We deliver bottled water, office supplies and small appliances to buildings without lifts, and two people now carry what one should be able to move. We need a battery-powered stair-climbing hand truck; we run the machines ourselves and repair them in our own workshop.

1. It carries 200 kg up and down straight stairs of up to 35 degrees, with step edges up to 345 mm apart.
2. It climbs at least 30 steps a minute with full load, and 60 storeys of 3 m on one charge. It recharges overnight, within 10 hours.
3. Supply is 24 V and the drive 500 W, the class our fitters know.
4. When the operator lets go or power fails, it stops and holds the load. Straight off the charger it can come down eight loaded storeys without a pause.
5. One operator controls it on the stair with no more than 250 N at the hands.
6. On level floors it carries its own load, rolls by hand and can be parked braked. Pushed along, it is no wider than 600 mm and no longer than 850 mm.
7. Goods measure up to 450 x 450 mm at the base. The loading surface is no higher than 220 mm.
8. It weighs no more than 60 kg, and packs by hand for the van to a length of 1,400 mm at most.
9. It works in rain between van and door: IP33.
10. Our fitters change worn parts and the battery with ordinary hand tools and a small press. Wear parts should be standard trade items where possible.
11. We and our partners will take 400 a year. This is a middle-priced machine: no luxury, but downtime costs us more than a few better parts.
12. We expect a maker of handling equipment with a general workshop for cutting, forming, machining, joining and finishing, and with outside suppliers for castings, forgings, mouldings, gears, heat treatment and electronics.

## Design

**What the stair asks**

The payload fixes most of this machine. I aim for an own mass of 46 kg, but adding up the pieces gives nearer 53, so I size the drive for 253 kg. On 35 degrees the weight pulls down the slope with 253 x 9.81 x sin 35 = 1,420 N.

How should it climb? A three-wheeled star that steps from edge to edge needs its wheels 345 mm apart, so arms of 345/√3 = 199 mm. With an arm level it asks 253 x 9.81 x 0.199 = 494 N m, and it lurches at each step. Two belts lying on the step edges give a steady pull. If they slide on their backing at a friction of 0.3, they add 610 N, 2,030 N in all. On pulleys of 70 mm pitch diameter that is 71 N m. Belts win.

The belt must always rest on two edges. I put the pulley and idler 770 mm apart and back the belt with an HDPE strip 726 mm long, more than two step pitches (690 mm). An endless T10 belt with 22-tooth pulleys comes out at 2 x 770 + 220 = 1,760 mm.

**One motor between two belts**

Two motors could steer, but would need two gearheads and brakes and matched speeds on a straight stair. One motor on a common shaft keeps both belts in step; the operator turns the truck on its wheels at the landing.

A 500 W motor at 3,000 rpm gives 1.59 N m. A 50:1 planetary gearhead and spur gears of 27 and 28 teeth make 51.9:1, and at 90 % efficiency 74 N m at 58 rpm. That is only 4 % over the need; for starts the controller allows 1.7 times rated current, 126 N m. The gearhead sees about 70 N m of its rated 90.

The shaft runs from belt to belt, so the motor lies beside it. At 55 mm centres the 80 mm motor clears the 25.4 mm shaft by 2.3 mm. It sits forward, away from the step edges. Gear case, lid, gearhead, motor and brake take 272 of the 287 mm between the rails, which sets the truck's width. The shaft is 436 mm long and our lathe takes 300, so it is two halves of C45, pressed and pinned.

The pinion runs between two bearings of its own, so the gearhead's shaft brings only torque. A spring-applied 4 N m brake on the motor holds 4 x 51.9 = 207 N m against the 50 N m with which the load pulls.

**Tracks that get out of the way**

Open, the tracks lean 17 degrees from the frame. Fixed there, they would make the truck 913 mm long. So the track unit swings on trunnions round the drive shaft, and folding it by 11 degrees brings the length to 763 mm.

Pinned telescopic struts would do, but somebody must line up the holes. I use a toggle of two flat links on each side. Its knee lies 5 mm past centre on a stop pin, so the load presses it shut. A bar joins both knees; lifting it folds the tracks, and a leaf catch holds them.

The rails are 6063 tube between 3 mm 6061 side plates, bolted through dowel sleeves. The outer plates come off for the belts.

**A platform that hangs in the air**

On the stair the frame leans back 90 - 35 - 17 = 38 degrees and the casters carry nothing. A load in the middle of the loading surface then pulls 234 mm ahead of the hinge: 1,962 x cos 38 / 2 x 0.234 = 181 N m per side. Square tube of 25.4 x 2 mm back to the hinge would see over 130 MPa before any jolt. The first 150 mm are therefore S355 bar, at 80 MPa through the hinge hole, drilled hollow further out to save weight. Its tail bears up against a welded stop. Sprung plungers lock the platform, down and folded.

Casters of 100 mm put the deck's top at 194 mm. Rear wheels of 125 mm stand under the uprights, each with a pedal brake whose leaf spring follows the tread as it wears.

**What the hands feel**

The handle slides 630 mm. Drawn right out, with 200 kg centred 140 mm off the back and 500 mm over the deck, the load falls up to about 115 mm downhill of the lowest supporting edge. That asks 1,962 x 0.115 / 1.53 = 147 N; the truck's own weight brings it to some 200 N. With the hands off it would tip downhill, however well the brake holds. So each track needs a driven section that reaches farther downhill, until the truck balances by itself with any load in the brief. The belts clear the floor by only 66 - 43 = 23 mm, so on level ground this section must fold up under the platform; its length, and how it straightens at the foot of the stair, are to be worked out, and it costs mass. At 250 N the 22.2 x 3 mm tube sees 125 x 836 / 772 = 135 MPa where it leaves its guide, so it is S355. Two levers clamp it.

**Making 400 a year**

Tube is sawn or bent, then drilled, and most of it welded; sheet and plate are laser cut and folded, with no press tools. Round parts are turned and the gear case is milled from a block. Gears are hobbed, case hardened and ground in the bore. Only the switch pod, its gaskets and keys get moulds, as they need sealing rims and thin ribs. The platform's hinge holes are drilled in line after welding, and the steel weldments are then powder coated. Motor, gearhead, battery, belts, wheels, casters and bearings are bought.

**Current and cables**

A 25.6 V, 20 Ah battery sits low on the frame behind a guard. It feeds a 40 A fuse, an isolator and the controller under the shelf. A held key closes two separate channels; releasing it, or pressing the stop button, cuts the motor and drops the brake. Coming down returns up to an estimated 190 W, which a full battery can't take, so it goes into a 3.3 ohm resistor behind the back panel. The loom runs down the left upright to a plug that parts the motor's and the brake's cables. The pod's cable has a loop for the handle's travel.

**Assembly and service**

The frame is welded and coated, then takes brakes and wheels. The track unit is built on the bench from the gear case outward and hung in with four hanger screws and two stay screws. Handle, battery, back panel, controller and platform follow. For a belt change the unit comes out again, and hanger and outer plate come off.

**Check against the brief**

1. Payload and stair: 74 N m against 71, or against 73 if the longer tracks bring the truck to 60 kg. That continuous margin is too thin to call met before a hot test.
2. Speed: 0.21 m/s, 37 steps a minute, met. A storey takes 25 s at 640 W, 4.4 Wh; 512 Wh make about 115 storeys, met. Charging at 3 A takes about 7 hours, met.
3. 24 V class and 500 W: met.
4. Holding: the brake is strong enough by calculation, but the target is missed until the truck also balances without hands. Descent on a full battery: about ten storeys before the resistor's thermostat opens, an estimate to be tested. After that it creeps to the next landing.
5. Hand force: met by estimate, at some 200 N, for goods up to 280 mm deep stacked high against the back with the handle out. Missed for 200 kg on a base 450 mm deep, which asks roughly 300 N, and for a heavy, low load in mid-deck, which asks 400 N and more; such loads stay on level floors until the tracks reach farther downhill.
6. Width 542 mm and length 763 mm with tracks folded: met as drawn; the rear support may add 87 mm at most. On level floors the wheels, rated 200 kg each, and the casters, 120 kg each, carry the load: met, as even a 450 mm base pushed to the nose puts only some 90 kg on each caster. Rolling by hand: met by estimate, as a rolling resistance of about 3 % asks 253 x 9.81 x 0.03 = 74 N. Parking brakes: to be tested.
7. Deck at 194 mm: met. A 450 x 450 mm base fits on it, but stands 19 mm off the back, as the platform's stops there are only 441 mm apart.
8. Mass about 53 kg as drawn, over my own aim; whether the longer tracks and both supports fit in the 7 kg left under 60 is to be worked out and weighed. Packed length 1,272 mm: met as drawn.
9. IP33: to be tested.
10. Service: met with hand tools, circlip pliers and a press, though taking out the track unit makes a belt change slow. Wheels, casters and bearings are trade items; slide strips and brake leaves are our own parts, and whether the ribbed belt is a stock item must be asked of its makers.
11. Volume: suits these processes. Downtime: not shown until a belt change has been timed. Price: not costed, which must be done before release.
12. Maker: met; nothing here lies outside such a firm and its suppliers.

Other open points: with its wheels under the uprights, the empty truck tips backward at about 5 degrees and can fall on somebody. So a support must stand behind the rear wheels, with the tracks folded or open, until the operator tips the truck back; its reach is to be worked out. With the platform folded the truck can't stand: its weight then lies almost over the axle, and it can fall on somebody in front as well as behind. It is therefore laid on its tracks first, and a yellow sign on the battery guard, above the plungers' cord, says so. A sign doesn't prevent the fall, so the folded truck must also get a support in front of its axle. It can't steer under power.

The model that follows has neither the longer tracks nor the supports behind and in front. All of them hold up its release, because without them the truck can fall on people.

design.py (build123d, millimetres) builds the pieces and their assembly, and ends with product, the parts list, where each made piece names the folder of its shop programs. Its other words: bodies: what moves as one, the first standing still; joins: how the copies of a body hold; joints: a tree, each at 0 in the pose drawn; stops: copies that meet at the end of a range; loops: pins that close a linkage; couples: gears, screws, belts and cables; rolls: how it runs on the floor; springs: their two ends; cables: drawn only; order: each copy with the way it comes from, and how far; show: about six seconds of the product at work; along: threaded on before the wire is fixed; bends: pressed aside as the other moves; carries: the load of its use; yearly: how many are made in a year; spec: the ratings, loads, sizes and flows of such a product; drives: what moves each axis; tools: tool points with their payload. Part 1 of 4:

FILE: design.py
"""Tracked stair-climbing hand truck: 200 kg load, 24 V, 500 W; drawn without cargo. X points to the platform's nose, Y across, Z up."""

import math

from build123d import *


SIDES = (-1, 1)  # right (near), left (far); sizes named _Y are distances from the middle

# Sheet gauges; their bends have an inside radius of one thickness
T_FINE, T_THIN, T_LIGHT, T_PLATE, T_RAIL, T_LINK, T_HEAVY = 1.21, 1.52, 1.9, 2.66, 3.04, 4.76, 6.35
T_BRACKET, T_LID, T_NUT = 7.94, 9.53, 12.7  # tapped M8, or bored for a bearing
CORNER_GAP, CORNER_RELIEF = 0.5, 1.5
LEAD_IN = 0.5
UNDERSIZE, CLINCH_HOLE = 0.03, 5.4  # seats for pressed pins and keys; for M4 self-clinching nuts
CLEAR = {3: 3.4, 4: 4.5, 5: 5.5, 6: 6.6, 8: 9, 10: 10.4, 16: 16.5, 20: 20.3}
PITCH = {3: 0.5, 4: 0.7, 5: 0.8, 6: 1, 8: 1.25, 10: 1.5, 12: 1.75, 16: 1.5, 20: 1.5}
PILOT = {2.9: 2.3, 3.5: 2.7, 4.2: 3.3}  # for tapping screws
CSK = 2.24  # a countersink's width, in screw diameters
WASHER = {6: (6.4, 12, 1.6), 8: (8.4, 16, 1.6)}
BEARING = {6001: (12, 28, 8, 17.1), 6003: (17, 35, 10, 22.8), 6004: (20, 42, 12, 27), 6807: (35, 47, 7, 38.6)}  # bore, outside, width, over the inner ring
SEAT = {6001: 27.9, 6003: 35.02, 6004: 41.97, 6807: 47.02}  # 6001 pressed in acetal, 6004 N7; the others H7, so that they slide out with their shaft

# Frame
UP_DEEP, UP_WIDE, TUBE_WALL, TUBE_R = 50.8, 31.75, 1.5, 3
UP_Y = 241  # leaves room to draw the motor off its gearhead
UP_Z0, UP_Z1 = 152, 1038
UP_IN, UP_OUT = UP_Y - UP_WIDE / 2, UP_Y + UP_WIDE / 2
SQUARE = 25.4
PANEL_X = UP_DEEP - T_THIN
CROSS_X, CROSS_Z = PANEL_X - SQUARE / 2, (213, 555, 1022)
PANEL_SCREW_Y, PANEL_MARGIN = (-170, 0, 170), 12
T_BAY, BAY_WIDE, BAY_FLANGE, BAY_TAB, BAY_SCREW_Y = 1.9, 270, 22, 60, (-85, 85)  # the battery's guard
SIGN, SIGN_Z = (0.5, 160, 50), 262  # on that guard, above the plungers' cord
BAR_LONG, BAR_Z = 121, 921
SHELF_Z, SHELF_X0, SHELF_LIP, T_SHELF = BAR_Z + SQUARE / 2, -80, 25, T_FINE
SHELF_HOLE, SHELF_HOLE_D = (-24, -38), 32
GUARD_Z, GUARD_HIGH, GUARD_X0, GUARD_WRAP, GUARD_NOTCH = (231, 591, 791), 82, 3, 20, 12
GUARD_SCREW_X, GUARD_SCREW_Z, T_GUARD = 10, 33, 0.91

# Handle
HANDLE_D, HANDLE_WALL, HANDLE_R = 22.225, 3, 50
HANDLE_X, KNEE_Z, CRANK, CRANK_LONG = 34, 1268, 34, 212
HANDLE_DOWN, HANDLE_UP = 200, 430
LEG_Z0 = UP_Z0 + HANDLE_DOWN
GRIP = (HANDLE_X + CRANK_LONG * math.sin(math.radians(CRANK)), KNEE_Z + CRANK_LONG * math.cos(math.radians(CRANK)))
LEG_OFFSET = HANDLE_X - UP_DEEP / 2
GUIDE_LONG, GUIDE_CAP, GUIDE_PLAY, GUIDE_BORE = 50, 2, 0.4, 22.6
SLIDER_LONG, SLIDER_PLAY, SLIDER_BORE, SLIDER_NOSE, SLIDER_PIN = 45, 0.6, 22.4, (14, 18), 5
LOCK_Z, LOCK_BOSS, LOCK_STUD = 1022, (19, UP_WIDE, 12.7), 40  # the boss: high, wide, thick
GUIDE_SCREW_Z = 1000
SLIDER_Z = (LEG_Z0, UP_Z1 - GUIDE_LONG - HANDLE_UP - SLIDER_LONG)  # the lower one lands on the fork top, the upper one meets the guide
LEVER_TURN = (0, 90)  # the right lever points inward, the left one down

# Switch pod, about the grip
POD_TILT, POD_X0, POD_X1, POD_LONG, POD_TOP, POD_BOTTOM = 40, -30, 20, 112, 23, 15
POD_WALL, POD_R, POD_SPLIT, POD_DRAFT = 2, 7, 1, 2
POD_SCREWS, POD_SCREW_Z = [(x, s * (POD_LONG / 2 - 5.5)) for x in (POD_X0 + 5.5, POD_X1 - 5.5) for s in SIDES], -5
SADDLE_Y, SADDLE_T = 48.5, 1.2  # two ribs in each half clamp the grip
POD_ROOT = 0.8  # the radius in which ribs and bosses meet the walls
GASKET_T, GASKET_WIDE, GASKET_PAD = 1.2, 3, 4.6  # each half squeezes a gasket by a sixth, along its rim and round the grip
POD_CABLE, POD_BUSH_D = (-16.5, 0), 14  # the hole passes the cable's plug
PAD_SIZE, PAD_X, PAD_Z, BOARD_T = (40, 55), -5, 13, 1.6  # button board
PAD_SCREWS, PAD_PILOT_DEEP = [(x, y) for x in (-11, 11) for y in (-23.5, 23.5)], 7.2
KEYS, BUTTON, BUTTON_PITCH = [(0, s * 12.5) for s in SIDES], (6.2, 2.8, 4.3), 7.4  # each key presses two buttons: wide, body, high
KEY_D, KEY_HOLE, KEY_PROUD, KEY_WALL, KEY_SKIN, KEY_SQUEEZE = 12, 14, 2, (16, 20), 1, 0.8  # a key's wall seals between board and ceiling
COLLAR_HIGH, COLLAR_NOTCH, KEY_SEAT = 3, 3, (1.1, 1.5)  # a collar stands over each key, and drains backward; a ring under the ceiling locates the key
STOP_AT, STOP_PLUG_AT, STOP_DEEP = (-18.2, 36.5), (-19, 15.5), 19  # the stop button, under the left thumb

# Platform and casters
HINGE_Z, TAIL_STOP = 178, (19.05, 9.525, UP_WIDE)
HINGE_X = UP_DEEP + TAIL_STOP[0] + SQUARE / 2
DECK_Z = HINGE_Z + SQUARE / 2
TAIL, HINGE_NOSE = 27, 150  # solid as far as the platform, as a cantilever on stairs, bends hardest
HINGE_HOLLOW = (18, 105)  # drilled out along its neutral axis from the welded end, to save weight
LOCK_ARM, LOCK_PIN, LOCK_HOLE, SECTOR_RIM = 30, 10, 10.3, 11  # indexing plungers lock it, down and folded
LOCK_AT, PLUNGER_THREAD, PLUNGER_HEX, PLUNGER_STROKE = (HINGE_X + LOCK_ARM, HINGE_Z), 26, 10, 12
PLUNGER_BOSS = (22.225, PLUNGER_THREAD - T_LINK)  # the plunger's nose ends flush with the cheek
PLUNGER_EYE, CORD_D, CORD_SAG = (14, 6, 20), 3, 8  # the eye: across, thick, off the hexagon; one cord draws both plungers
HINGE_BUSH = (10.1, 14, 10, 20, 2.8)  # bore, outside, length, flange, its thickness
# Flanged bushes locate the platform in the right fork; plain sleeves float 3.1 either way in the left one, and take up what the two weldments differ in width
HOOP_WALL, HOOP_R, NOSE_X = 2, 90, 575
DECK_BAR_X, CASTER_BAR_WIDE, VENT_D = (153.5, 290), 50.8, 5
T_DECK, CASTER_BAR_WALL = T_RAIL, 2.5  # for a load that stands on four feet
CASTER_X, CASTER_Y, CASTER_HIGH, CASTER_D, CASTER_WIDE, CASTER_TRAIL, CASTER_TURN = 447, 174, 138, 100, 30, 35, 40
CASTER_BOSS_D, CASTER_BOSS_HOLLOW, CASTER_STEM = 44.45, (34, 9), 20  # the hollow, in its welded face
T_HEEL, HEEL_X1, HEEL_LIP, HEEL_PLAY = 2.28, 134.5, 25, 0.6  # the heel plate, inside the arc on which the platform folds
HEEL_Z = DECK_Z + T_DECK - T_HEEL
DECK_LAP, BAR_SCREW_Y, HOOP_SCREWS = 8, (-200, 0, 200), [(x, s * y) for x, y in ((CASTER_X - 40, UP_Y), (NOSE_X, 100)) for s in SIDES]
DECK_SCREWS = [*[(x, y) for x in DECK_BAR_X for y in BAR_SCREW_Y], *HOOP_SCREWS]
CHEEK_Z0, CHEEK_Z1, CHEEK_X0, CHEEK_X1 = 156, 189, -16, 101
STOP_X1, STOP_Z1 = UP_DEEP + TAIL_STOP[0], DECK_Z + TAIL_STOP[1]  # both cheeks reach up to here, and carry the tail stop

# Rear wheels and their brakes
WHEEL_D, WHEEL_WIDE, WHEEL_HUB_D, WHEEL_Y = 125, 30, 88, UP_Y + 2
AXLE_Z = WHEEL_D / 2
FORK_GAP, FORK_X0, FORK_X1, T_FORK, FORK_LEDGE = 38, -6, 62, 3.42, 4
PEDAL_PIVOT, PEDAL_LONG, PEDAL_WIDE, PEDAL_TOP, PEDAL_TILT, PEDAL_TRAVEL = (-23, 147), 60, 33.3, 10, 36, 66
CRANK_R, CRANK_ANGLE, CRANK_PIN = 15, 225, (6, 36)  # the pedal's pin, with the brake off
SHOE_PIVOT, SHOE_WIDE, SHOE_DEEP, SHOE_EAR, SHOE_SPACER = (32, 139), 29, 7, 6.5, (6.4, 12, 4)
SHOE_FLOOR, SHOE_RELIEF = (-43, -7), 2  # from its pivot
# A leaf spring under the shoe is what meets the tyre: 1.4 clear with the brake off; on, it presses with 230 N, and with 110 N on a tread worn by 2
LEAF_T, LEAF_WIDE, LEAF_R, LEAF_KNEE, LEAF_ARM, LEAF_SCREWS = 1.52, 24, 8, -55, (36, 40), [(-13, s * 6) for s in SIDES]  # the arm: length, angle
BRAKE_HOLE = 6.2

# Track; u points forward from its middle line, v up along it from the drive shaft
PIVOT, TRACK_LEAN, TRACK_LONG = (-57, 66), 17, 770
TRACK = Pos(PIVOT[0], 0, PIVOT[1]) * Rot(0, -TRACK_LEAN, 0)
HANGER_BOLTS, HANGER_HOLE, HANGER_EYE = [(-24, 174), (-24, 236)], 8.2, 32  # close holes, drilled in jigs, square the tracks to the wheels
HANGER_Y, HANGER_BACK = UP_IN - T_LINK - T_HEAVY, 170  # its back runs straight up so high, for a waist that bears 1.4 kN sideways
HANGER_BUSH = (42.25, 46, T_HEAVY, 56, 1.5)  # bore, outside, length, flange, its thickness
TRUNNION_D, TRUNNION_FLANGE, TRUNNION_SPIGOT, TRUNNION_SEAT, TRUNNION_LIP = 42, (63, 5), (38, 2.4), 11.7, 29
TRUNNION_SCREW_R, PLATE_HOLE, TRACK_PLAY = 26.6, TRUNNION_SPIGOT[0] + 0.03, 0.7
# Shim and circlip hold each trunnion in its hanger, with the same play as its flange has, so that both hangers share a side load
TRUNNION_SHIM, CIRCLIP_T, CIRCLIP_GROOVE, CIRCLIP_LAND = (42.1, 52, 1), 1.75, (39.5, 1.85), 2.3  # DIN 988 and DIN 471
CIRCLIP_Z = TRUNNION_FLANGE[1] + 2 * TRACK_PLAY + HANGER_BUSH[4] + T_HEAVY + TRUNNION_SHIM[2]
TRUNNION_LONG = CIRCLIP_Z + CIRCLIP_GROOVE[1] + CIRCLIP_LAND
CORE_WIDE, CORE_DEEP, CORE_WALL, CORE_V0, CORE_V1, CORE_MITRE = 57.15, 50.8, 2.5, 44, TRACK_LONG - 52, 30  # its back reaches in beside pulley and idler
CRUSH_D, CRUSH_WALL, CRUSH_HOLE = 12.7, 2, 12.8
DOWEL_D, DOWEL_HOLE, DOWEL_SPIGOT, DOWEL_ENDS, DOWEL_SOCKET = 14.287, 14.5, 10.5, (5.5, 2.8), (10.6, 3)  # spigots: inner and outer length
RAIL_OUT = HANGER_Y - HANGER_BUSH[4] - TRACK_PLAY - TRUNNION_FLANGE[1]
RAIL_Y = RAIL_OUT - T_RAIL - CORE_WIDE / 2
RAIL_IN = RAIL_Y - CORE_WIDE / 2 - T_RAIL
PLATE_HALF, PLATE_TOP, SLOT_TRAVEL = 36.5, TRACK_LONG + 27, (-8, 6)  # the plates reach past the belt's teeth
PLATE_TIP, PLATE_TAPER, PLATE_RELIEF = 29, 80, (29, 18, 34)  # they draw back from the step edges where the belt has no strip under it
PLATE_WINDOW, PLATE_WINDOWS = 40, [(120, 290), (340, 483), (533, 665)]  # in the inner plates
FOOT_BOLTS, TIE_BOLTS, STAY_BOLT = [(-14, 70), (10, 92)], [(-14, 315), (-14, 690)], (0, 508)
DOWEL_BOLTS, RAIL_HOLE = [*FOOT_BOLTS, *TIE_BOLTS], 8.4
# An outer plate is located by a close hole on the lowest dowel sleeve and a close slot on the highest; the two between have room, and are clamped
DOWEL_FIT, DOWEL_SLOT, DOWEL_CLEAR = DOWEL_SPIGOT + UNDERSIZE, 1, 11  # the slot: between its centres
TIE_FLATS, TIE_THREAD = 17.462, 30
STRIP_WIDE, STRIP_T, STRIP_HEAD, STRIP_SUNK, STRIP_SCREW_V = 48, 6, 8.4, 1, (55, 220, 385, 550, 715)
STRIP_V0, STRIP_V1, STRIP_LEAD = 21, TRACK_LONG - 23, 2
BELT_PITCH, BELT_WIDE, PULLEY_TEETH = 10, 50, 22  # T10 profile (ISO 17396)
BELT_R = PULLEY_TEETH * BELT_PITCH / (2 * math.pi)
BELT_LAND, BELT_BACK, BELT_TOOTH, BELT_RIB = 34.1, 40, (5.3, 3.5, 2.5), (13, 9, 3)  # teeth and ribs: root, tip, height
PULLEY_GAP, PULLEY_HUB = (6.6, 4, 2.8), (32, 5.5)  # the hubs are the flanges'
PULLEY_HOLE, PULLEY_HOLES = 12, [(x, y) for x in (-15, 15) for y in (-15, 15)]  # they save weight
BELT_ROOM, FLANGE_D, FLANGE_T, FLARE = 52.2, 73, 1.6, (3.5, 0.6)  # pulleys and idlers guide the belt between flanges, flared so high and so deep
IDLER_D, IDLER_WIDE, IDLER_BORE = 63, BELT_ROOM + 2 * FLANGE_T, 23
SPACER_D, SPACER_BORE, SPACER_T, SPACER_FOOT = 15.875, 12.2, 6, (25.4, 5)  # the foot bridges the plate's slot: 80 MPa with the axle's nut at 40 N m
IDLER_BEARING_Y = CORE_WIDE / 2 - SPACER_T - BEARING[6001][2]
AXLE_COLLAR = (25.4, 9.5)  # the jack screws push on these, under the bolt's and the nut's hexagon
JACK_BLOCK, JACK_V, JACK_SCREW = (15.875, 12.7, 11), TRACK_LONG - 36, 30  # across, off the plate, along
JACK_GROOVE = (8.2, 3)  # holds the jack screw's lock nut


def polar(centre, r, degrees):
    return centre[0] + r * math.cos(math.radians(degrees)), centre[1] + r * math.sin(math.radians(degrees))


def on_track(u, v):
    return polar(polar(PIVOT, u, TRACK_LEAN), v, 90 + TRACK_LEAN)


def heading(a, b):
    return math.degrees(math.atan2(b[1] - a[1], b[0] - a[0]))


# Drive, on the right rail
MODULE, GEAR_TEETH, PINION_TEETH, BACKLASH, GEARHEAD_RATIO = 2, 28, 27, 0.1, 50
GEAR_CENTRES, MESH_ANGLE = MODULE * (GEAR_TEETH + PINION_TEETH) / 2, 50  # the motor lies forward, out of the way of the step edges
PINION_AT = polar((0, 0), GEAR_CENTRES, MESH_ANGLE)
GEARHEAD, GEARHEAD_LONG, GEARHEAD_PCD, GEARHEAD_PILOT, OUTPUT_D, OUTPUT_LONG = 80, 72, 94, (60, 3), 20, 40  # 80 mm planetary gearhead frame
MOTOR_D, MOTOR_FLANGE, MOTOR_LONG, BRAKE_LONG = 80, 10, 118, 36
MOTOR_GLAND_Z, BRAKE_LEAD_Z, MOTOR_GLAND_R = -172, -206, 61
GEARHEAD_BOLTS = [polar((0, 0), GEARHEAD_PCD / 2, a) for a in (45, 135, 225, 315)]
CASE_SCREWS = [polar(PINION_AT, GEARHEAD_PCD / 2, MESH_ANGLE + a) for a in (45, 135, 225, 315)]
LID_PINS, LID_PIN, LID_PIN_DEEP = [polar(PINION_AT, 38, MESH_ANGLE + a) for a in (60, 240)], (5, 16), 9
CASE_THICK, CASE_FLOOR, CASE_NOSE, CASE_R, CASE_LIP_D, PINION_LIP_D = 36, 14, 34.5, 8, 34.5, 43
GEAR_ROOM, PINION_ROOM, CASE_TAP, CASE_PILOT, LID_SUNK = 62.5, 61, 23, (GEARHEAD_PILOT[0] + 0.03, 3.5), 0.2
LID_SEAT, LID_RELIEF = BEARING[6807][2] + 0.2, 0.5
LID_Y = RAIL_IN - T_LID
CASE_Y = LID_Y - CASE_THICK
SHIM, SEAL = 1, (30, 40, 4)
GEAR_Y, GEAR_WIDE = CASE_Y + CASE_FLOOR + SHIM, 20
PULLEY_Y = RAIL_Y - BELT_ROOM / 2 - PULLEY_HUB[1]
SHAFT_BAR, SHAFT_D, JOURNAL_FIT = 25.4, 19, 0.01  # the journals are ground to m5
HUB_BORE, PINION_BORE = SHAFT_D + 0.03, OUTPUT_D + 0.03  # slip fits, keyed
JOURNAL_Y = RAIL_Y + BELT_ROOM / 2 + PULLEY_HUB[1]
SHAFT_END = JOURNAL_Y + SHIM + BEARING[6003][2]
CASE_BEARING_Y = CASE_Y + CASE_FLOOR - BEARING[6004][2]
# The half shafts step down, so that each bearing is pressed over its own width only: diameter, from, to
END_STEP = (BEARING[6003][0] + JOURNAL_FIT, JOURNAL_Y, SHAFT_END)
GEAR_SHAFT_STEPS = [(BEARING[6004][0] + JOURNAL_FIT, CASE_BEARING_Y, GEAR_Y), (SHAFT_D, GEAR_Y, JOURNAL_Y), END_STEP]
CROSS_SHAFT_STEPS = [(SHAFT_D, PULLEY_Y, JOURNAL_Y), END_STEP]
SPIGOT_D, SPIGOT_LONG, SHAFT_PIN = 16, 34, 6  # the shaft is two halves, pressed and pinned, since the lathe takes 300
KEY, KEY_SUNK, KEY_HUB = 6, 3.5, 2.8  # DIN 6885 parallel keys
PULLEY_KEY, GEAR_KEY, OUTPUT_KEY = 40, 28, 32
GEAR_KEY_Y = GEAR_Y + 15.5
PINION_TURN = MESH_ANGLE + 180 + 180 / PINION_TEETH - (90 - MESH_ANGLE) * GEAR_TEETH / PINION_TEETH

# Parking brakes: the pedal's pin, with the brake off and on, runs in a slot that points at the shoe's pivot
PIN_OFF, PIN_ON = (polar(PEDAL_PIVOT, CRANK_R, CRANK_ANGLE + a) for a in (0, PEDAL_TRAVEL))
SHOE_SLOT, SHOE_TILT = [math.dist(SHOE_PIVOT, at) for at in (PIN_ON, PIN_OFF)], heading(PIN_OFF, SHOE_PIVOT)

# Stays: a toggle whose knee lies past centre on a stop pin
STAY_PIVOT, FRONT_LINK, LINK_WIDE, STAY_ANGLE = (6, 552), 78, 21, 184
LINK_HEEL = 16.5  # it meets the cross member while there is still finger room between release bar and panel
STAY_KNEE, STAY_END = polar(STAY_PIVOT, FRONT_LINK, STAY_ANGLE), on_track(*STAY_BOLT)
REAR_LINK = math.dist(STAY_KNEE, STAY_END)
# Each link floats 0.6 either way on its bush, which takes up what the welded brackets and the release bar differ in width
PIVOT_BUSH, LINK_HOLE = (8.2, 11.92, 6, 17, 1.5), 12  # bore, outside, length, flange, its thickness
STAY_TIE_Y = RAIL_IN - PIVOT_BUSH[2] - PIVOT_BUSH[4]
LINK_PLAY = (PIVOT_BUSH[2] - T_LINK) / 2
FRONT_LINK_Y = STAY_TIE_Y - WASHER[8][2] - T_LINK
BRACKET_Y = FRONT_LINK_Y - LINK_PLAY - WASHER[8][2] - T_BRACKET
RELEASE_D, TOMMY_D, PIN_D, ANCHOR_LONG, ANCHOR_NECK, STAY_PIN_LONG = 15.875, 4, 6, 25, 22, 14
STAY_STOP = polar(polar(STAY_PIVOT, 26, STAY_ANGLE), (LINK_WIDE + PIN_D) / 2, STAY_ANGLE + 90)
SPRING_ARM, SPRING_FOOT, SPRING_Y = 45, (14, 470), FRONT_LINK_Y + T_LINK - ANCHOR_NECK
SPRING_HEAD = polar(STAY_PIVOT, SPRING_ARM, STAY_ANGLE)
SPRING_D, SPRING_WIRE, SPRING_COILS, SPRING_FREE = 13, 1.4, 40, 78
SPRING_FITTED = math.dist(SPRING_FOOT, SPRING_HEAD) - PIN_D
CROSS_CORNER = (CROSS_X - SQUARE / 2 + TUBE_R, CROSS_Z[1] + SQUARE / 2 - TUBE_R)
STAY_FOLD = STAY_ANGLE - heading(STAY_PIVOT, CROSS_CORNER) - math.degrees(math.asin((LINK_HEEL + TUBE_R) / math.dist(STAY_PIVOT, CROSS_CORNER)))
PARK_X, PARK_Z = polar(STAY_PIVOT, FRONT_LINK, STAY_ANGLE - STAY_FOLD)  # folded, the release bar sits here behind a leaf catch
CATCH_T, CATCH_R, CATCH_WIDE, CATCH_PRELOAD = 0.76, 3.2, 60, 0.3
CATCH_FOOT, CATCH_ARM, CATCH_STEP, CATCH_LIP, CATCH_SLOPE = 24, 45, 14, 30, 20  # arm and lip rise to the rear, the step is square to both
CATCH_Z = PARK_Z + (RELEASE_D / 2 - CATCH_PRELOAD + CATCH_T) / math.cos(math.radians(CATCH_SLOPE)) - (PANEL_X - PARK_X) * math.tan(math.radians(CATCH_SLOPE))
CATCH_SCREWS = [(s * 15, CATCH_Z - 17) for s in SIDES]

# Battery and electrics
BATTERY, BATTERY_X, BATTERY_PLAY = (106, 196, 190), -8, 0.5
TRAY_Z, TRAY_LONG, TRAY_LIP = CROSS_Z[0] + SQUARE / 2, 246, 22
TRAY_WINDOW, TRAY_WINDOWS = (56, 70, 10), [(-8, s * 46) for s in SIDES]  # they drain it
BATTERY_Z = TRAY_Z + T_PLATE
BATTERY_TOP = BATTERY_Z + BATTERY[2]
TERMINAL_X, TERMINAL_Y, TERMINAL_HIGH, FUSE_ARM = 28, 70, 5, 24
TERMINAL_D, LUG, BOOT = 18, (14, 2), (24, 15)  # lug and fuse bar: wide, thick; rubber boot: across, high
STRAP_X, STRAP_WIDE, STRAP_SCREW_Y, STRAP_POST, POST_STUD = -33, 40, 113, 50, 10
FOAM, FOAM_FITTED = (36, 150, 5), 3.5  # under the strap
SWITCH_X, SWITCH_Z, SWITCH_TAB, SWITCH_SCREW_Y, SWITCH_NECK = -59, 448, (76, 14), 26, 20
PAN, PAN_X, PAN_Y, PAN_FLANGE, T_PAN = (88, 180, 77), 1, -80, 38, T_LIGHT
PAN_Z = SHELF_Z - T_SHELF - PAN[2]
PAN_SCREWS = [(x, y) for x in (-32, 32) for y in (-121, 121)]
PAN_NUTS = [(PAN_X + x, PAN_Y + y) for x, y in PAN_SCREWS]
PAN_GLANDS = {"battery": (26, 58), "motor": (-8, 58), "brake": (8, 31), "resistor": (-26, 31)}
BOARD, BOARD_MID, BOARD_Y, STANDOFF, STANDOFF_HOLE = (80, 160), 10, -16, 6, 4.2
HEAT_PAD, HEAT_PADS = (16, 44, 5), [(x, 26) for x in (-16, 16)]  # under the bridge
BOARD_SCREWS = [(x, y) for x in (-35, 35) for y in (-65, 0, 65)]
XT60, XT60_PIN, XT30, XT30_PIN = (15.6, 8.1, 23), 3.6, (10.2, 5.2, 16), 2.5  # plug in its socket: AMASS XT60 and XT30
XH_2, XH_4, XH_5 = ((2.5 * ways + 2.4, 5.8, 9.8) for ways in (2, 4, 5))  # JST XH
PLUG_AT = {"battery": (0, 56), "motor": (0, 23), "resistor": (-24, 71), "brake": (30, -39), "charger": (-18, -36), "isolator": (-18, -45), "pod": (-18.5, -11), "console": (-18.5, -23)}  # on the board
RESISTOR, RESISTOR_EAR, RESISTOR_LEAD = (135, 60, 30), (15, 1.5), -18  # it stands upright behind the back panel, in the draught through its guard
RESISTOR_Y, RESISTOR_Z, RESISTOR_POST = 160, 740, (7.1, 12)  # self-clinching standoffs keep it off the panel
RESISTOR_SCREWS = [(s * (RESISTOR[0] + RESISTOR_EAR[0]) / 2, k * 18) for s in SIDES for k in SIDES]
CAGE, CAGE_FLANGE, T_CAGE, CAGE_SLOT, CAGE_PITCH, CAGE_GROMMET = (185, 82, 52), 17, T_THIN, 6, 11, (16, 12)  # its guard
CAGE_STUDS, CAGE_STUD = [(s * 70, k * (CAGE[1] / 2 + 10)) for s in SIDES for k in SIDES], (4, 10)
CONSOLE_X0, CONSOLE_WIDE, CONSOLE_HIGH, CONSOLE_SLOPE, CONSOLE_FOOT = -77, 120, 78, 72, 18
CONSOLE_TOP_X = CONSOLE_X0 + CONSOLE_HIGH / math.tan(math.radians(CONSOLE_SLOPE))
CONSOLE_SCREWS = [(x, y) for x in (-56, -14) for y in (-71, 71)]
FASCIA = Pos(CONSOLE_X0, 0, 0) * Rot(0, -CONSOLE_SLOPE, 0) * Pos(46, 0, 0)  # the middle of the console's sloping face
CABLE_TIE_Z, LOOM, LEAD_D, SIGNAL_D, TWIN_D, MOTOR_CABLE_D, POD_CABLE_D = (330, 500, 700), (22, 11), 5, 3.5, 6, 9, 9  # the loom runs down inside the left upright
TRACK_PLUG = (24, 14, 70)  # under the lowest tie; it parts the motor's and the brake's cables
ROCKER_Y, ROCKER_HOLE, GAUGE_Y, GAUGE_HOLE, SOCKET_Y = -38, (19.2, 12.9), 3, (22.2, 44.2), 42


# ---------------------------------------------------------------- sections and outlines


def bent_section(points, t, radius=None):
    """A strip of sheet bent along these points, which follow its right-hand face."""
    points, radius = [Vector(*p) for p in points], radius or t
    ways = [(b - a).normalized() for a, b in zip(points, points[1:])]
    lefts = [Vector(-w.Y, w.X) for w in (ways[0], *ways, ways[-1])]
    others = [p + (a + b) * (t / (1 + a.dot(b))) for p, a, b in zip(points, lefts, lefts[1:])]
    with BuildSketch() as section:
        with BuildLine():
            Polyline(*points, *reversed(others), close=True)
        make_face()
        for right, left, a, b in zip(points[1:], others[1:], ways, ways[1:]):
            outside, inside = (right, left) if a.cross(b).Z > 0 else (left, right)
            fillet(section.vertices().sort_by_distance(outside)[0], radius + t)
            fillet(section.vertices().sort_by_distance(inside)[0], radius)
    return section.sketch


def outline(*corners):
    """A polygon from corners (x, y) or (x, y, radius)."""
    with BuildSketch() as shape:
        with BuildLine():
            Polyline(*[c[:2] for c in corners], close=True)
        make_face()
        for x, y, *radius in corners:
            if radius:
                fillet(shape.vertices().sort_by_distance((x, y, 0))[0], radius[0])
    return shape.sketch


def box_section(w, h, wall, r=TUBE_R):
    with BuildSketch() as section:
        RectangleRounded(w, h, r)
        RectangleRounded(w - 2 * wall, h - 2 * wall, r - wall, mode=Mode.SUBTRACT)
    return section.sketch


def tooth(root, tip, high, sunk=0.5):
    """A trapezoid that stands on the Y axis and points along +X; its foot reaches back by sunk."""
    return outline((-sunk, -root / 2), (0, -root / 2), (high, -tip / 2), (high, tip / 2), (0, root / 2), (-sunk, root / 2))


def gear_outline(teeth):
    """Involute teeth of 20 degrees, the first on +X."""
    pitch_r, pressure = MODULE * teeth / 2, math.radians(20)
    base, root, tip = pitch_r * math.cos(pressure), pitch_r - 1.25 * MODULE, pitch_r + MODULE
    involute = lambda a: math.tan(a) - a
    half = lambda r: math.degrees((math.pi * MODULE / 2 - BACKLASH) / (2 * pitch_r) + involute(pressure) - involute(math.acos(min(base / r, 1))))
    radii = [base + (tip - base) * (k / 5) ** 1.5 for k in range(6)]
    with BuildSketch() as gear:
        with BuildLine():
            for middle in (k * 360 / teeth for k in range(teeth)):
                for way in SIDES:
                    Line(polar((0, 0), root, middle + way * half(base)), polar((0, 0), base, middle + way * half(base)))
                    Spline(*[polar((0, 0), r, middle + way * half(r)) for r in radii])
                CenterArc((0, 0), tip, middle - half(tip), 2 * half(tip))
                CenterArc((0, 0), root, middle + half(base), 360 / teeth - 2 * half(base))
        make_face()
    return gear.sketch


def case_outline():
    """Round the gear, the gearhead's square, and the rail's two foot screws."""
    front, top = (polar(PINION_AT, GEARHEAD / math.sqrt(2), MESH_ANGLE + a) for a in (-45, 45))
    chin = front[0] - (front[1] + CASE_NOSE) / math.tan(math.radians(MESH_ANGLE))
    (u0, v0), (u1, v1) = FOOT_BOLTS
    return outline((-CASE_NOSE, -CASE_NOSE, CASE_NOSE - 0.5), (chin, -CASE_NOSE, 30), (*front, CASE_R), (*top, CASE_R), (u1 - 3, v1 + 12, 10), (u0 - 11, v0 + 4, 10), (-CASE_NOSE, 4, 30))


def rims(part, d):
    """The round edges of that diameter on a piece's lowest and highest face."""
    faces = part.faces().filter_by(Plane.XY).group_by(Axis.Z)
    return [e for f in (*faces[0], *faces[-1]) for e in f.edges().filter_by(GeomType.CIRCLE) if abs(2 * e.radius - d) < 0.01]


def creases(solid):
    """The edges at which two faces meet at an angle."""
    normals = {}
    for face in solid.faces():
        for edge in face.edges():
            normals.setdefault(edge, []).append(face.normal_at(edge @ 0.5))
    return [edge for edge, sides in normals.items() if sides[0].get_angle(sides[-1]) > 5]


UPWARD, DOWNWARD = (Align.CENTER, Align.CENTER, Align.MIN), (Align.CENTER, Align.CENTER, Align.MAX)


# ---------------------------------------------------------------- frame


def make_upright():
    with BuildPart() as upright:
        extrude(box_section(UP_DEEP, UP_WIDE, TUBE_WALL), UP_Z1 - UP_Z0)
        with BuildSketch(Plane.XZ):
            with Locations(*[(GUARD_SCREW_X - UP_DEEP / 2, z + s * GUARD_SCREW_Z - UP_Z0) for z in GUARD_Z for s in SIDES]):
                Circle(PILOT[3.5] / 2)
        extrude(amount=UP_WIDE, both=True, mode=Mode.SUBTRACT)
        with BuildSketch(Plane.YZ):
            with Locations((0, GUIDE_SCREW_Z - UP_Z0)):
                Circle(PILOT[4.2] / 2)
            with Locations((0, LOCK_Z - UP_Z0)):
                Circle(CLEAR[8] / 2)
        extrude(amount=-UP_DEEP, mode=Mode.SUBTRACT)
    return upright.part


def make_cross_member():
    with BuildPart() as member:
        extrude(Plane.XZ * box_section(SQUARE, SQUARE, TUBE_WALL), UP_IN, both=True)
        with BuildSketch(Plane.YZ):
            with Locations(*[(y, 0) for y in (*PANEL_SCREW_Y, *BAY_SCREW_Y)]):
                Circle(PILOT[4.2] / 2)
        extrude(amount=SQUARE, mode=Mode.SUBTRACT)
    return member.part


def make_rear_bar():
    with BuildPart() as bar:
        extrude(box_section(SQUARE, SQUARE, TUBE_WALL), BAR_LONG)
    return bar.part


def make_lock_boss():
    """Spans an upright's back, so that the clamp lever pulls on the tube's side walls."""
    with BuildPart() as boss:
        Box(*LOCK_BOSS, align=UPWARD)
        Hole(8 / 2)
    return boss.part


def make_plunger_boss():
    with BuildPart() as boss:
        Cylinder(PLUNGER_BOSS[0] / 2, PLUNGER_BOSS[1], align=UPWARD)
        Hole(16 / 2)
        chamfer(rims(boss, PLUNGER_BOSS[0])[-1], LEAD_IN)
    return boss.part


def make_shelf():
    with BuildPart() as shelf:
        extrude(Plane.XZ * bent_section([(PANEL_X, -SHELF_LIP), (PANEL_X, 0), (SHELF_X0, 0), (SHELF_X0, -SHELF_LIP)], T_SHELF), UP_IN, both=True)
        with Locations(*PAN_NUTS, *CONSOLE_SCREWS):
            Hole(CLINCH_HOLE / 2)
        with Locations(SHELF_HOLE):
            Hole(SHELF_HOLE_D / 2)
    return shelf.part


def on_panel(places):
    """From the braking resistor's middle into the back panel's own X and Y."""
    return [((CROSS_Z[1] + CROSS_Z[2]) / 2 - RESISTOR_Z + x, RESISTOR_Y + y) for x, y in places]


def make_back_panel():
    span = CROSS_Z[2] - CROSS_Z[1]
    with BuildPart() as panel:
        with BuildSketch():
            RectangleRounded(span + 2 * PANEL_MARGIN, 2 * UP_IN - 8, 5)
            with Locations(*[(s * span / 2, y) for s in SIDES for y in PANEL_SCREW_Y], *[(CROSS_Z[1] + span / 2 - z, y) for y, z in CATCH_SCREWS]):
                Circle(CLEAR[4] / 2, mode=Mode.SUBTRACT)
            with Locations(*[(span / 2 + PANEL_MARGIN, y) for y in BAY_SCREW_Y]):
                RectangleRounded(4 * PANEL_MARGIN, BAY_TAB + 2, 5, mode=Mode.SUBTRACT)  # for the battery guard's tabs
            for places, d in ((RESISTOR_SCREWS, RESISTOR_POST[0]), (CAGE_STUDS, CAGE_STUD[0])):
                with Locations(*on_panel(places)):
                    Circle(d / 2, mode=Mode.SUBTRACT)
        extrude(amount=T_THIN)
    return panel.part


def make_battery_guard():
    """Keeps the load off the battery and its terminals. The origin is on the cross members' face, midway between the lower two"""
    span, half = CROSS_Z[1] - CROSS_Z[0], BAY_WIDE / 2
    with BuildPart() as guard:
        extrude(bent_section([(-BAY_FLANGE, -half), (T_BAY, -half), (T_BAY, half), (-BAY_FLANGE, half)], T_BAY), (span - SQUARE) / 2 - 1, both=True)
        with BuildSketch(Plane.YZ):
            with Locations(*[(y, 0) for y in BAY_SCREW_Y]):
                RectangleRounded(BAY_TAB, span + 2 * PANEL_MARGIN - 2, 5)
        extrude(amount=T_BAY)
        with Locations(*[Plane.YZ.offset(T_BAY) * Pos(y, s * span / 2) for y in BAY_SCREW_Y for s in SIDES]):
            Hole(CLEAR[4] / 2, T_BAY)
    return guard.part


def make_corner_guard():
    """Stainless angle round an upright's front corner, where load straps rub. The origin is on that corner."""
    back, half = GUARD_X0 - UP_DEEP, GUARD_HIGH / 2
    with BuildPart() as guard:
        extrude(bent_section([(back, -T_GUARD), (T_GUARD, -T_GUARD), (T_GUARD, GUARD_WRAP)], T_GUARD), half, both=True)
        with BuildSketch(Plane.XZ):
            add(outline((back, -half, 8), (-T_GUARD - 0.5, -half, 1), (-T_GUARD - 0.5, GUARD_NOTCH - half), (5, GUARD_NOTCH - half),
                        (5, half - GUARD_NOTCH), (-T_GUARD - 0.5, half - GUARD_NOTCH), (-T_GUARD - 0.5, half, 1), (back, half, 8)))
            with Locations(*[(GUARD_SCREW_X - UP_DEEP, s * GUARD_SCREW_Z) for s in SIDES]):
                Circle(3.9 / 2, mode=Mode.SUBTRACT)
        extrude(amount=GUARD_WRAP + 1, both=True, mode=Mode.INTERSECT)
    return guard.part


def make_outer_cheek():
    with BuildPart() as cheek:
        with BuildSketch():
            add(outline((CHEEK_X0, CHEEK_Z0, 3), (CHEEK_X1, CHEEK_Z0, 18), (CHEEK_X1, STOP_Z1, 5), (UP_DEEP, STOP_Z1, 1), (UP_DEEP, CHEEK_Z1, 1), (CHEEK_X0, CHEEK_Z1, 3)))
            with Locations((HINGE_X, HINGE_Z)):
                Circle(CLEAR[10] / 2, mode=Mode.SUBTRACT)
        extrude(amount=T_LINK)
    return cheek.part


def make_inner_cheek():
    """Carries the platform's hinge and lock and the heel plate in front, and the track's hanger behind"""
    nose = LOCK_AT[0] + 16
    with BuildPart() as cheek:
        with BuildSketch():
            add(outline((-38, CHEEK_Z0, 8), (nose - 24, CHEEK_Z0, 10), (nose, CHEEK_Z0 + 10, 10), (nose, HEEL_Z, 3), (STOP_X1, HEEL_Z, 1), (STOP_X1, STOP_Z1, 1),
                        (UP_DEEP, STOP_Z1, 1), (UP_DEEP, DECK_Z, 2), (14, DECK_Z, 5), (14, 250, 8), (-38, 250, 8)))
            with Locations((HINGE_X, HINGE_Z)):
                Circle(CLEAR[10] / 2, mode=Mode.SUBTRACT)
            with Locations(LOCK_AT):
                Circle(CLEAR[16] / 2, mode=Mode.SUBTRACT)
            with Locations(*HANGER_BOLTS):
                Circle(HANGER_HOLE / 2, mode=Mode.SUBTRACT)
        extrude(amount=T_LINK)
    return cheek.part


def make_tail_stop():
    with BuildPart() as stop:
        Box(TAIL_STOP[0], TAIL_STOP[2], TAIL_STOP[1], align=(Align.MIN, Align.CENTER, Align.MIN))
    return stop.part


def make_fork_cheek():
    """The origin is on the axle."""
    top, lug = UP_Z0 - AXLE_Z, PEDAL_PIVOT[0] - 8
    with BuildPart() as cheek:
        with BuildSketch():
            add(outline((-13, -15, 13), (14, -15, 16), (FORK_X1, top - 22, 15), (FORK_X1, top - T_LINK), (FORK_X0 - 0.5, top - T_LINK), (FORK_X0 - 0.5, top), (-10, top, 4), (-16, top + 3, 4), (lug, top + 3, 8), (lug, top - 14, 10), (-13, top - 32, 15)))
            Circle(CLEAR[10] / 2, mode=Mode.SUBTRACT)
            with Locations(*[(x, z - AXLE_Z) for x, z in (PEDAL_PIVOT, SHOE_PIVOT)]):
                Circle(BRAKE_HOLE / 2, mode=Mode.SUBTRACT)
        extrude(amount=T_FORK)
    return cheek.part


def make_fork_top():
    """Closes an upright's foot, and stands out over the fork's cheeks as a ledge; the hole drains the tube."""
    with BuildPart() as top:
        with BuildSketch():
            with Locations((FORK_X0, 0)):
                RectangleRounded(FORK_X1 + FORK_LEDGE - FORK_X0, FORK_GAP + 2 * (T_FORK + FORK_LEDGE), FORK_LEDGE, align=(Align.MIN, Align.CENTER))
            with Locations((UP_DEEP / 2, 0)):
                Circle(VENT_D / 2, mode=Mode.SUBTRACT)
        extrude(amount=T_LINK)
    return top.part


CRANK_AT = polar((0, 0), CRANK_R, CRANK_ANGLE + PEDAL_TILT)


def make_brake_pedal():
    """Trodden down, its pin presses the shoe on the tyre and goes past centre; a toe under its tail lifts it off. The origin is on its pivot."""
    half, front, low = PEDAL_WIDE / 2, 7, -CRANK_R - 6.5
    with BuildPart() as pedal:
        extrude(Plane.YZ * bent_section([(half, low - 1), (half, PEDAL_TOP), (-half, PEDAL_TOP), (-half, low - 1)], T_LIGHT), PEDAL_LONG + 1, both=True)
        with BuildSketch(Plane.XZ):
            add(outline((-PEDAL_LONG, PEDAL_TOP + 1), (-PEDAL_LONG, 0, 3), (-16, -4, 8), (-10, low, 7), (3, low, 6), (front, -4, 10), (front, PEDAL_TOP + 1)))
            Circle(BRAKE_HOLE / 2, mode=Mode.SUBTRACT)
            with Locations(CRANK_AT):
                Circle((CRANK_PIN[0] - UNDERSIZE) / 2, mode=Mode.SUBTRACT)
        extrude(amount=half + 1, both=True, mode=Mode.INTERSECT)
    return pedal.part


def make_brake_shoe():
    """Carries the leaf along the tread, so that the tyre's drag goes into its own pivot and not into the pedal. The slot's ends stop the pedal"""
    half, tail, (x0, x1) = SHOE_WIDE / 2, -SHOE_SLOT[1] - SHOE_EAR, SHOE_FLOOR
    with BuildPart() as shoe:
        with BuildSketch(*[Plane.XZ.offset(y) for y in (-half, half - T_LIGHT)]):
            with Locations((tail, 0)):
                RectangleRounded(SHOE_EAR - tail, 2 * SHOE_EAR, 5, align=(Align.MIN, Align.CENTER))
            with Locations(((x0 + x1) / 2, 2 * T_LIGHT + 0.5 - SHOE_DEEP)):
                Rectangle(x1 - x0 + 2 * SHOE_RELIEF, SHOE_DEEP, align=(Align.CENTER, Align.MAX), mode=Mode.SUBTRACT)
            Circle(BRAKE_HOLE / 2, mode=Mode.SUBTRACT)
            with Locations((-sum(SHOE_SLOT) / 2, 0)):
                SlotOverall(SHOE_SLOT[1] - SHOE_SLOT[0] + CRANK_PIN[0], BRAKE_HOLE, mode=Mode.SUBTRACT)
        extrude(amount=T_LIGHT)
        extrude(Plane.YZ.offset(x0) * bent_section([(-half, 0), (-half, -SHOE_DEEP), (half, -SHOE_DEEP), (half, 0)], T_LIGHT), x1 - x0, dir=(1, 0, 0))
        with Locations(*[(*at, T_LIGHT - SHOE_DEEP) for at in LEAF_SCREWS]):
            Hole(CLEAR[4] / 2, T_LIGHT)
    return shoe.part


def make_brake_leaf():
    """Bends over the end of the shoe's floor, and so takes up wear and holds the pedal past centre. The origin is on the shoe's pivot"""
    knee = (LEAF_KNEE, -SHOE_DEEP - LEAF_T)
    with BuildPart() as leaf:
        extrude(Plane.XZ * bent_section([polar(knee, -LEAF_ARM[0], LEAF_ARM[1]), knee, (SHOE_FLOOR[1], knee[1])], LEAF_T, LEAF_R), LEAF_WIDE / 2, both=True)
        with Locations(*[(*at, -SHOE_DEEP) for at in LEAF_SCREWS]):
            Hole(CLEAR[4] / 2, LEAF_T)
    return leaf.part


def make_stay_bracket():
    x1, z1 = CROSS_X - SQUARE / 2, CROSS_Z[1] + SQUARE / 2 - TUBE_R
    with BuildPart() as bracket:
        with BuildSketch():
            add(outline((x1, z1), (-3, z1, 10), (-35, 536, 9), (-4, 515, 15), (SPRING_FOOT[0] - 8, SPRING_FOOT[1] - 9, 7), (x1, SPRING_FOOT[1] - 9, 7)))
            with Locations(STAY_PIVOT):
                Circle(8 / 2, mode=Mode.SUBTRACT)
            with Locations(STAY_STOP):
                Circle((PIN_D - UNDERSIZE) / 2, mode=Mode.SUBTRACT)
            with Locations(SPRING_FOOT):
                Circle(PIN_D / 2, mode=Mode.SUBTRACT)
        extrude(amount=T_BRACKET)
    return bracket.part


def make_battery_tray():
    half = BATTERY[0] / 2 + BATTERY_PLAY + T_PLATE
    with BuildPart() as tray:
        extrude(Plane.XZ * bent_section([(-half, TRAY_LIP), (-half, 0), (half, 0), (half, TRAY_LIP)], T_PLATE), TRAY_LONG / 2, both=True)
        with Locations(*[(STRAP_X - BATTERY_X, s * STRAP_SCREW_Y, T_PLATE) for s in SIDES]):
            Hole(CLEAR[5] / 2)
        with BuildSketch():
            with Locations(*TRAY_WINDOWS):
                RectangleRounded(*TRAY_WINDOW)
        extrude(amount=T_PLATE, mode=Mode.SUBTRACT)
    return tray.part


def make_battery_strap():
    """Hat over the battery, with a tab for the isolator. The origin is on the tray."""
    half, top, foot = BATTERY[1] / 2 + BATTERY_PLAY, BATTERY[2] + FOAM_FITTED, TRAY_LONG / 2
    tab_x, switch_z = SWITCH_X - STRAP_X, SWITCH_Z - BATTERY_Z
    with BuildPart() as strap:
        extrude(Plane.YZ * bent_section([(-foot, STRAP_POST), (-half, STRAP_POST), (-half, top), (half, top), (half, STRAP_POST), (foot, STRAP_POST)], T_LIGHT), STRAP_WIDE / 2, both=True)
        extrude(Plane.XZ * bent_section([(tab_x, switch_z + SWITCH_TAB[1]), (tab_x, top), (0, top)], T_LIGHT), SWITCH_TAB[0] / 2, both=True)
        fillet(strap.edges().filter_by(Axis.X).group_by(Axis.Z)[-1], 10)
        with Locations(*[(0, s * STRAP_SCREW_Y, STRAP_POST + T_LIGHT) for s in SIDES]):
            Hole(CLEAR[5] / 2, T_LIGHT)
        with BuildSketch(Plane.YZ.offset(tab_x)):
            with Locations((0, switch_z)):
                SlotCenterPoint((0, SWITCH_TAB[1]), (0, 0), SWITCH_NECK + 0.5)
                with Locations(*[(s * SWITCH_SCREW_Y, 0) for s in SIDES]):
                    Circle(CLEAR[4] / 2)
        extrude(amount=T_LIGHT, mode=Mode.SUBTRACT)
    return strap.part


# ---------------------------------------------------------------- handle


def make_handle():
    """The origin is midway between the legs' feet."""
    knee, grip = KNEE_Z - LEG_Z0, (GRIP[0] - HANDLE_X, GRIP[1] - LEG_Z0)
    with BuildPart() as handle:
        with BuildLine() as path:
            FilletPolyline((0, -UP_Y, 0), (0, -UP_Y, knee), (grip[0], -UP_Y, grip[1]), (grip[0], UP_Y, grip[1]), (0, UP_Y, knee), (0, UP_Y, 0), radius=HANDLE_R)
        with BuildSketch(Plane((0, -UP_Y, 0))):
            Circle(HANDLE_D / 2)
            Circle(HANDLE_D / 2 - HANDLE_WALL, mode=Mode.SUBTRACT)
        sweep(path=path.wire())
        with BuildSketch(Plane.XZ):
            with Locations(*[(0, z - LEG_Z0 + SLIDER_LONG / 2) for z in SLIDER_Z]):
                Circle((SLIDER_PIN - UNDERSIZE) / 2)
        extrude(amount=UP_OUT, both=True, mode=Mode.SUBTRACT)
    return handle.part


def make_handle_guide():
    """Plugs an upright's top. The origin is under its cap."""
    with BuildPart() as guide:
        with BuildSketch():
            RectangleRounded(UP_DEEP, UP_WIDE, TUBE_R)
        extrude(amount=GUIDE_CAP)
        with BuildSketch():
            RectangleRounded(UP_DEEP - 2 * TUBE_WALL - GUIDE_PLAY, UP_WIDE - 2 * TUBE_WALL - GUIDE_PLAY, TUBE_R)
        extrude(amount=-GUIDE_LONG)
        with Locations((LEG_OFFSET, 0)):
            Hole(GUIDE_BORE / 2)
        chamfer(rims(guide, GUIDE_BORE), LEAD_IN)
        with Locations(Plane.YZ.offset(-UP_DEEP / 2).reverse() * Pos(0, UP_Z1 - LOCK_Z)):
            Hole(CLEAR[8] / 2, HANDLE_X)
        with Locations(Plane.YZ.offset(-UP_DEEP / 2).reverse() * Pos(0, UP_Z1 - GUIDE_SCREW_Z)):
            Hole(PILOT[4.2] / 2, HANDLE_X)
    return guide.part

def make_handle_slider():
    """Shoe and end stop on a leg; its narrow nose passes the guards' screws"""
    x, y = UP_DEEP / 2 - TUBE_WALL - SLIDER_PLAY / 2, UP_WIDE / 2 - TUBE_WALL - SLIDER_PLAY / 2
    step, nose = SLIDER_NOSE[0] - x, SLIDER_NOSE[1] / 2
    with BuildPart() as slider:
        extrude(outline((x, -y, 3), (x, y, 3), (step + 5, y, 3), (step, nose, 9), (-x, nose, 3), (-x, -nose, 3), (step, -nose, 9), (step + 5, -y, 3)), SLIDER_LONG, dir=(0, 0, 1))
        with Locations((LEG_OFFSET, 0)):
            Hole(SLIDER_BORE / 2)
        chamfer(rims(slider, SLIDER_BORE)[-1], LEAD_IN)
        with Locations(Plane.XZ * Pos(LEG_OFFSET, SLIDER_LONG / 2)):
            Hole(SLIDER_PIN / 2)
    return slider.part


def pod_skin(high):
    """Half of the switch pod as a solid, from its parting face; high is negative for the lower half."""
    way = math.copysign(1, high)
    with BuildPart() as skin:
        with BuildSketch(Plane(((POD_X0 + POD_X1) / 2, 0, way * POD_SPLIT), x_dir=(1, 0, 0), z_dir=(0, 0, way))):
            RectangleRounded(POD_X1 - POD_X0, POD_LONG, POD_R)
        extrude(amount=abs(high) - POD_SPLIT, taper=POD_DRAFT)
        fillet(skin.edges().group_by(Axis.Z)[-1 if way > 0 else 0], 2 * POD_WALL)
    return skin.part


def round_grip(gap=0):
    """The grip as a solid, so much thicker all round."""
    with BuildPart() as grip:
        Cylinder(HANDLE_D / 2 + gap, 2 * POD_LONG, rotation=(90, 0, 0))
    return grip.part


def pod_shell(high, boss_r):
    """That half hollowed, with a boss in each corner and two saddles for the grip."""
    way, middle, deep = math.copysign(1, high), (POD_X0 + POD_X1) / 2, abs(high) - POD_SPLIT - POD_WALL
    parting = Plane((0, 0, way * POD_SPLIT), x_dir=(1, 0, 0), z_dir=(0, 0, way))
    with BuildPart() as saddles:
        with BuildSketch(parting):
            with Locations(*[(middle, s * SADDLE_Y) for s in SIDES]):
                Rectangle(POD_SCREWS[-1][0] - POD_SCREWS[0][0], SADDLE_T)
        extrude(amount=deep + 0.5, taper=-0.6)
    with BuildPart() as hollow:
        with BuildSketch(parting):
            with Locations((middle, 0)):
                RectangleRounded(POD_X1 - POD_X0 - 2 * POD_WALL, POD_LONG - 2 * POD_WALL, POD_R - POD_WALL)
        extrude(amount=deep, taper=POD_DRAFT)
        fillet(hollow.edges().group_by(Axis.Z)[-1 if way > 0 else 0], POD_WALL)
        with Locations(*[parting * Pos(x, y) for x, y in POD_SCREWS]):
            Cone(boss_r, boss_r + 0.3, deep, align=UPWARD, mode=Mode.SUBTRACT)
        add(saddles.part, mode=Mode.SUBTRACT)
        fillet([e for e in creases(hollow.part) if way * (e @ 0.5).Z > POD_SPLIT + POD_ROOT], POD_ROOT)
    with BuildPart() as shell:
        add(pod_skin(high))
        add(hollow.part, mode=Mode.SUBTRACT)
        add(round_grip(POD_SPLIT), mode=Mode.SUBTRACT)
        add(saddles.part)
        add(round_grip(), mode=Mode.SUBTRACT)
    return shell.part


def key_collars():
    """As solids, before the keys' holes go through them."""
    with BuildPart() as collars:
        with Locations(*[(*at, POD_TOP) for at in KEYS]):
            Cone(KEY_HOLE / 2 + 2.2, KEY_HOLE / 2 + 1.6, COLLAR_HIGH, align=UPWARD)
            Box(KEY_HOLE, COLLAR_NOTCH, COLLAR_HIGH, align=(Align.MAX, Align.CENTER, Align.MIN), mode=Mode.SUBTRACT)
    return collars.part


def make_pod_top():
    seat, ceiling, locating = PAD_Z + BOARD_T, POD_TOP - POD_WALL, KEY_WALL[1] / 2 + 0.2
    with BuildPart() as top:
        add(pod_shell(POD_TOP, 3.9))
        with Locations(*[(x, y, seat) for x, y in PAD_SCREWS]):
            Cone(2.9, 3.1, ceiling - seat + 0.5, align=UPWARD)
            fillet(top.edges(Select.NEW), POD_ROOT)
            Cylinder(PILOT[2.9] / 2, PAD_PILOT_DEEP, align=UPWARD, mode=Mode.SUBTRACT)
        with Locations(*POD_SCREWS):
            Cone(PILOT[2.9] / 2 + 0.05, PILOT[2.9] / 2 - 0.15, POD_TOP - 2 * POD_WALL, align=UPWARD, mode=Mode.SUBTRACT)
        with BuildSketch(Plane.XY.offset(ceiling)):
            with Locations(*KEYS):
                Circle(locating + KEY_SEAT[0])
                Circle(locating, mode=Mode.SUBTRACT)
        extrude(amount=-KEY_SEAT[1])
        add(key_collars())
        with Locations(*[(*at, POD_TOP + COLLAR_HIGH) for at in KEYS]):
            Cone(KEY_HOLE / 2 + 0.1, KEY_HOLE / 2, POD_WALL + COLLAR_HIGH, align=DOWNWARD, mode=Mode.SUBTRACT)
        with Locations((*STOP_AT, POD_TOP)):
            Hole(12.2 / 2, POD_WALL)
    return top.part


def make_pod_bottom():
    with BuildPart() as bottom:
        add(pod_shell(-POD_BOTTOM, 4.6))
        with Locations(*[(x, y, POD_SCREW_Z) for x, y in POD_SCREWS]):
            Cone(3.1, 2.95, POD_BOTTOM + POD_SCREW_Z, align=DOWNWARD, mode=Mode.SUBTRACT)
            Cone(1.65, 1.55, -POD_SCREW_Z, align=UPWARD, mode=Mode.SUBTRACT)
        with Locations(POD_CABLE):
            Hole(POD_BUSH_D / 2)
    return bottom.part


def make_pod_gasket():
    """A frame on a half's rim, which arches over the grip at both ends, and is held by the four screws"""
    middle, wide = (POD_X0 + POD_X1) / 2, POD_X1 - POD_X0
    with BuildSketch() as frame:
        with Locations((middle, 0)):
            RectangleRounded(wide, POD_LONG, POD_R)
            RectangleRounded(wide - 2 * GASKET_WIDE, POD_LONG - 2 * GASKET_WIDE, 1, mode=Mode.SUBTRACT)
        with Locations(*POD_SCREWS):
            Circle(GASKET_PAD)
            Circle(3 / 2, mode=Mode.SUBTRACT)
    with BuildPart() as gasket:
        Box(4 * wide, POD_LONG + 2, GASKET_T, align=UPWARD)
        add(round_grip(GASKET_T))
        add(round_grip(), mode=Mode.SUBTRACT)
        extrude(frame.sketch, HANDLE_D, mode=Mode.INTERSECT)
    return gasket.part


def key_hollow():
    """The room under a key, as a solid."""
    r, skin = KEY_WALL[0] / 2, POD_TOP - POD_WALL - PAD_Z - BOARD_T - 0.3 - KEY_SKIN
    return revolved((0, 0), (r, 0), (r, skin, 0.5), (KEY_D / 2, skin), (KEY_D / 2, BUTTON[2] + 0.2), (0, BUTTON[2] + 0.2))


def make_key():
    """Cap, diaphragm and sealing wall in one. The origin is on the button board"""
    ceiling, top = POD_TOP - POD_WALL - PAD_Z - BOARD_T, POD_TOP + KEY_PROUD - PAD_Z - BOARD_T
    (r0, r1), skin, rim = (d / 2 for d in KEY_WALL), ceiling - 0.3, ceiling + KEY_SQUEEZE
    with BuildPart() as key:
        add(revolved((0, 0), (r1, 0), (r1, rim, 0.5), (r0, rim, 0.5), (r0, skin), (KEY_D / 2, skin), (KEY_D / 2, top, 1.5), (0, top)))
        add(key_hollow(), mode=Mode.SUBTRACT)
    return key.part


def circuit_board(size, holes, middle=0):
    with BuildPart() as board:
        with BuildSketch():
            with Locations((0, middle)):
                RectangleRounded(*size, 3)
            with Locations(*holes):
                Circle(3.2 / 2, mode=Mode.SUBTRACT)
        extrude(amount=BOARD_T)
    return board.part


def make_button_board():
    return circuit_board(PAD_SIZE, [(x - PAD_X, y) for x, y in PAD_SCREWS])


# ---------------------------------------------------------------- platform


def make_platform_hoop():
    """The origin is on the hinge."""
    nose = NOSE_X - HINGE_X
    with BuildPart() as hoop:
        with BuildLine() as path:
            FilletPolyline((HINGE_NOSE, -UP_Y), (nose, -UP_Y), (nose, UP_Y), (HINGE_NOSE, UP_Y), radius=HOOP_R)
        sweep(Plane.YZ.offset(HINGE_NOSE) * Pos(-UP_Y, 0) * box_section(SQUARE, SQUARE, HOOP_WALL), path=path.wire())
        with Locations(*[(x - HINGE_X, y, SQUARE / 2) for x, y in HOOP_SCREWS]):
            Hole(PILOT[4.2] / 2, HOOP_WALL)
    return hoop.part


def cross_bar(wide, wall):
    with BuildPart() as bar:
        extrude(Plane.XZ * box_section(wide, SQUARE, wall), UP_Y - SQUARE / 2, both=True)
        with Locations((0, 0, -SQUARE / 2 + wall)):
            Hole(VENT_D / 2, wall)
    return bar.part


def make_deck_bar():
    with BuildPart() as bar:
        add(cross_bar(SQUARE, TUBE_WALL))
        with Locations(*[(0, y, SQUARE / 2) for y in BAR_SCREW_Y]):
            Hole(PILOT[4.2] / 2, TUBE_WALL)
    return bar.part


def make_caster_bar():
    return cross_bar(CASTER_BAR_WIDE, CASTER_BAR_WALL)


def make_deck():
    """Aluminium sheet, screwed to the hoop and its bars"""
    x0, x1, half = DECK_BAR_X[0] - SQUARE / 2 + TUBE_R, NOSE_X + DECK_LAP, UP_Y + DECK_LAP
    with BuildPart() as deck:
        extrude(outline((x0, -half, 5), (x1, -half, HOOP_R + DECK_LAP), (x1, half, HOOP_R + DECK_LAP), (x0, half, 5)), T_DECK)
        with Locations(*[(x, y, T_DECK) for x, y in DECK_SCREWS]):
            CounterSinkHole(CLEAR[4] / 2, STRIP_HEAD / 2, T_DECK, 90)
    return deck.part


def make_heel_plate():
    """The floor between the back and the folding deck, flush with that. It lies on the inner cheeks and is screwed to the lowest cross member"""
    top, floor = CROSS_Z[0] + PANEL_MARGIN - 1, HEEL_Z + T_HEEL
    with BuildPart() as plate:
        extrude(Plane.XZ * bent_section([(PANEL_X, top), (PANEL_X, HEEL_Z), (HEEL_X1 - T_HEEL, HEEL_Z), (HEEL_X1 - T_HEEL, floor - HEEL_LIP)], T_HEEL), UP_IN - HEEL_PLAY, both=True)
        with BuildSketch(Plane.XY.offset(HEEL_Z)):
            with Locations(*[(STOP_X1 + 3, s * UP_IN) for s in SIDES]):
                RectangleRounded(STOP_X1, 2 * (T_LINK + 2), 2, align=(Align.MAX, Align.CENTER))  # for the cheeks' towers
        extrude(amount=top - HEEL_Z, mode=Mode.SUBTRACT)
        with BuildSketch(Plane.YZ.offset(PANEL_X)):
            with Locations(*[(y, CROSS_Z[0]) for y in PANEL_SCREW_Y]):
                Circle(CLEAR[4] / 2)
            with Locations(*[(y, top) for y in BAY_SCREW_Y]):
                RectangleRounded(BAY_TAB + 2, 4 * PANEL_MARGIN - 3, 5)  # for the battery guard's tabs
        extrude(amount=T_HEEL, mode=Mode.SUBTRACT)
    return plate.part
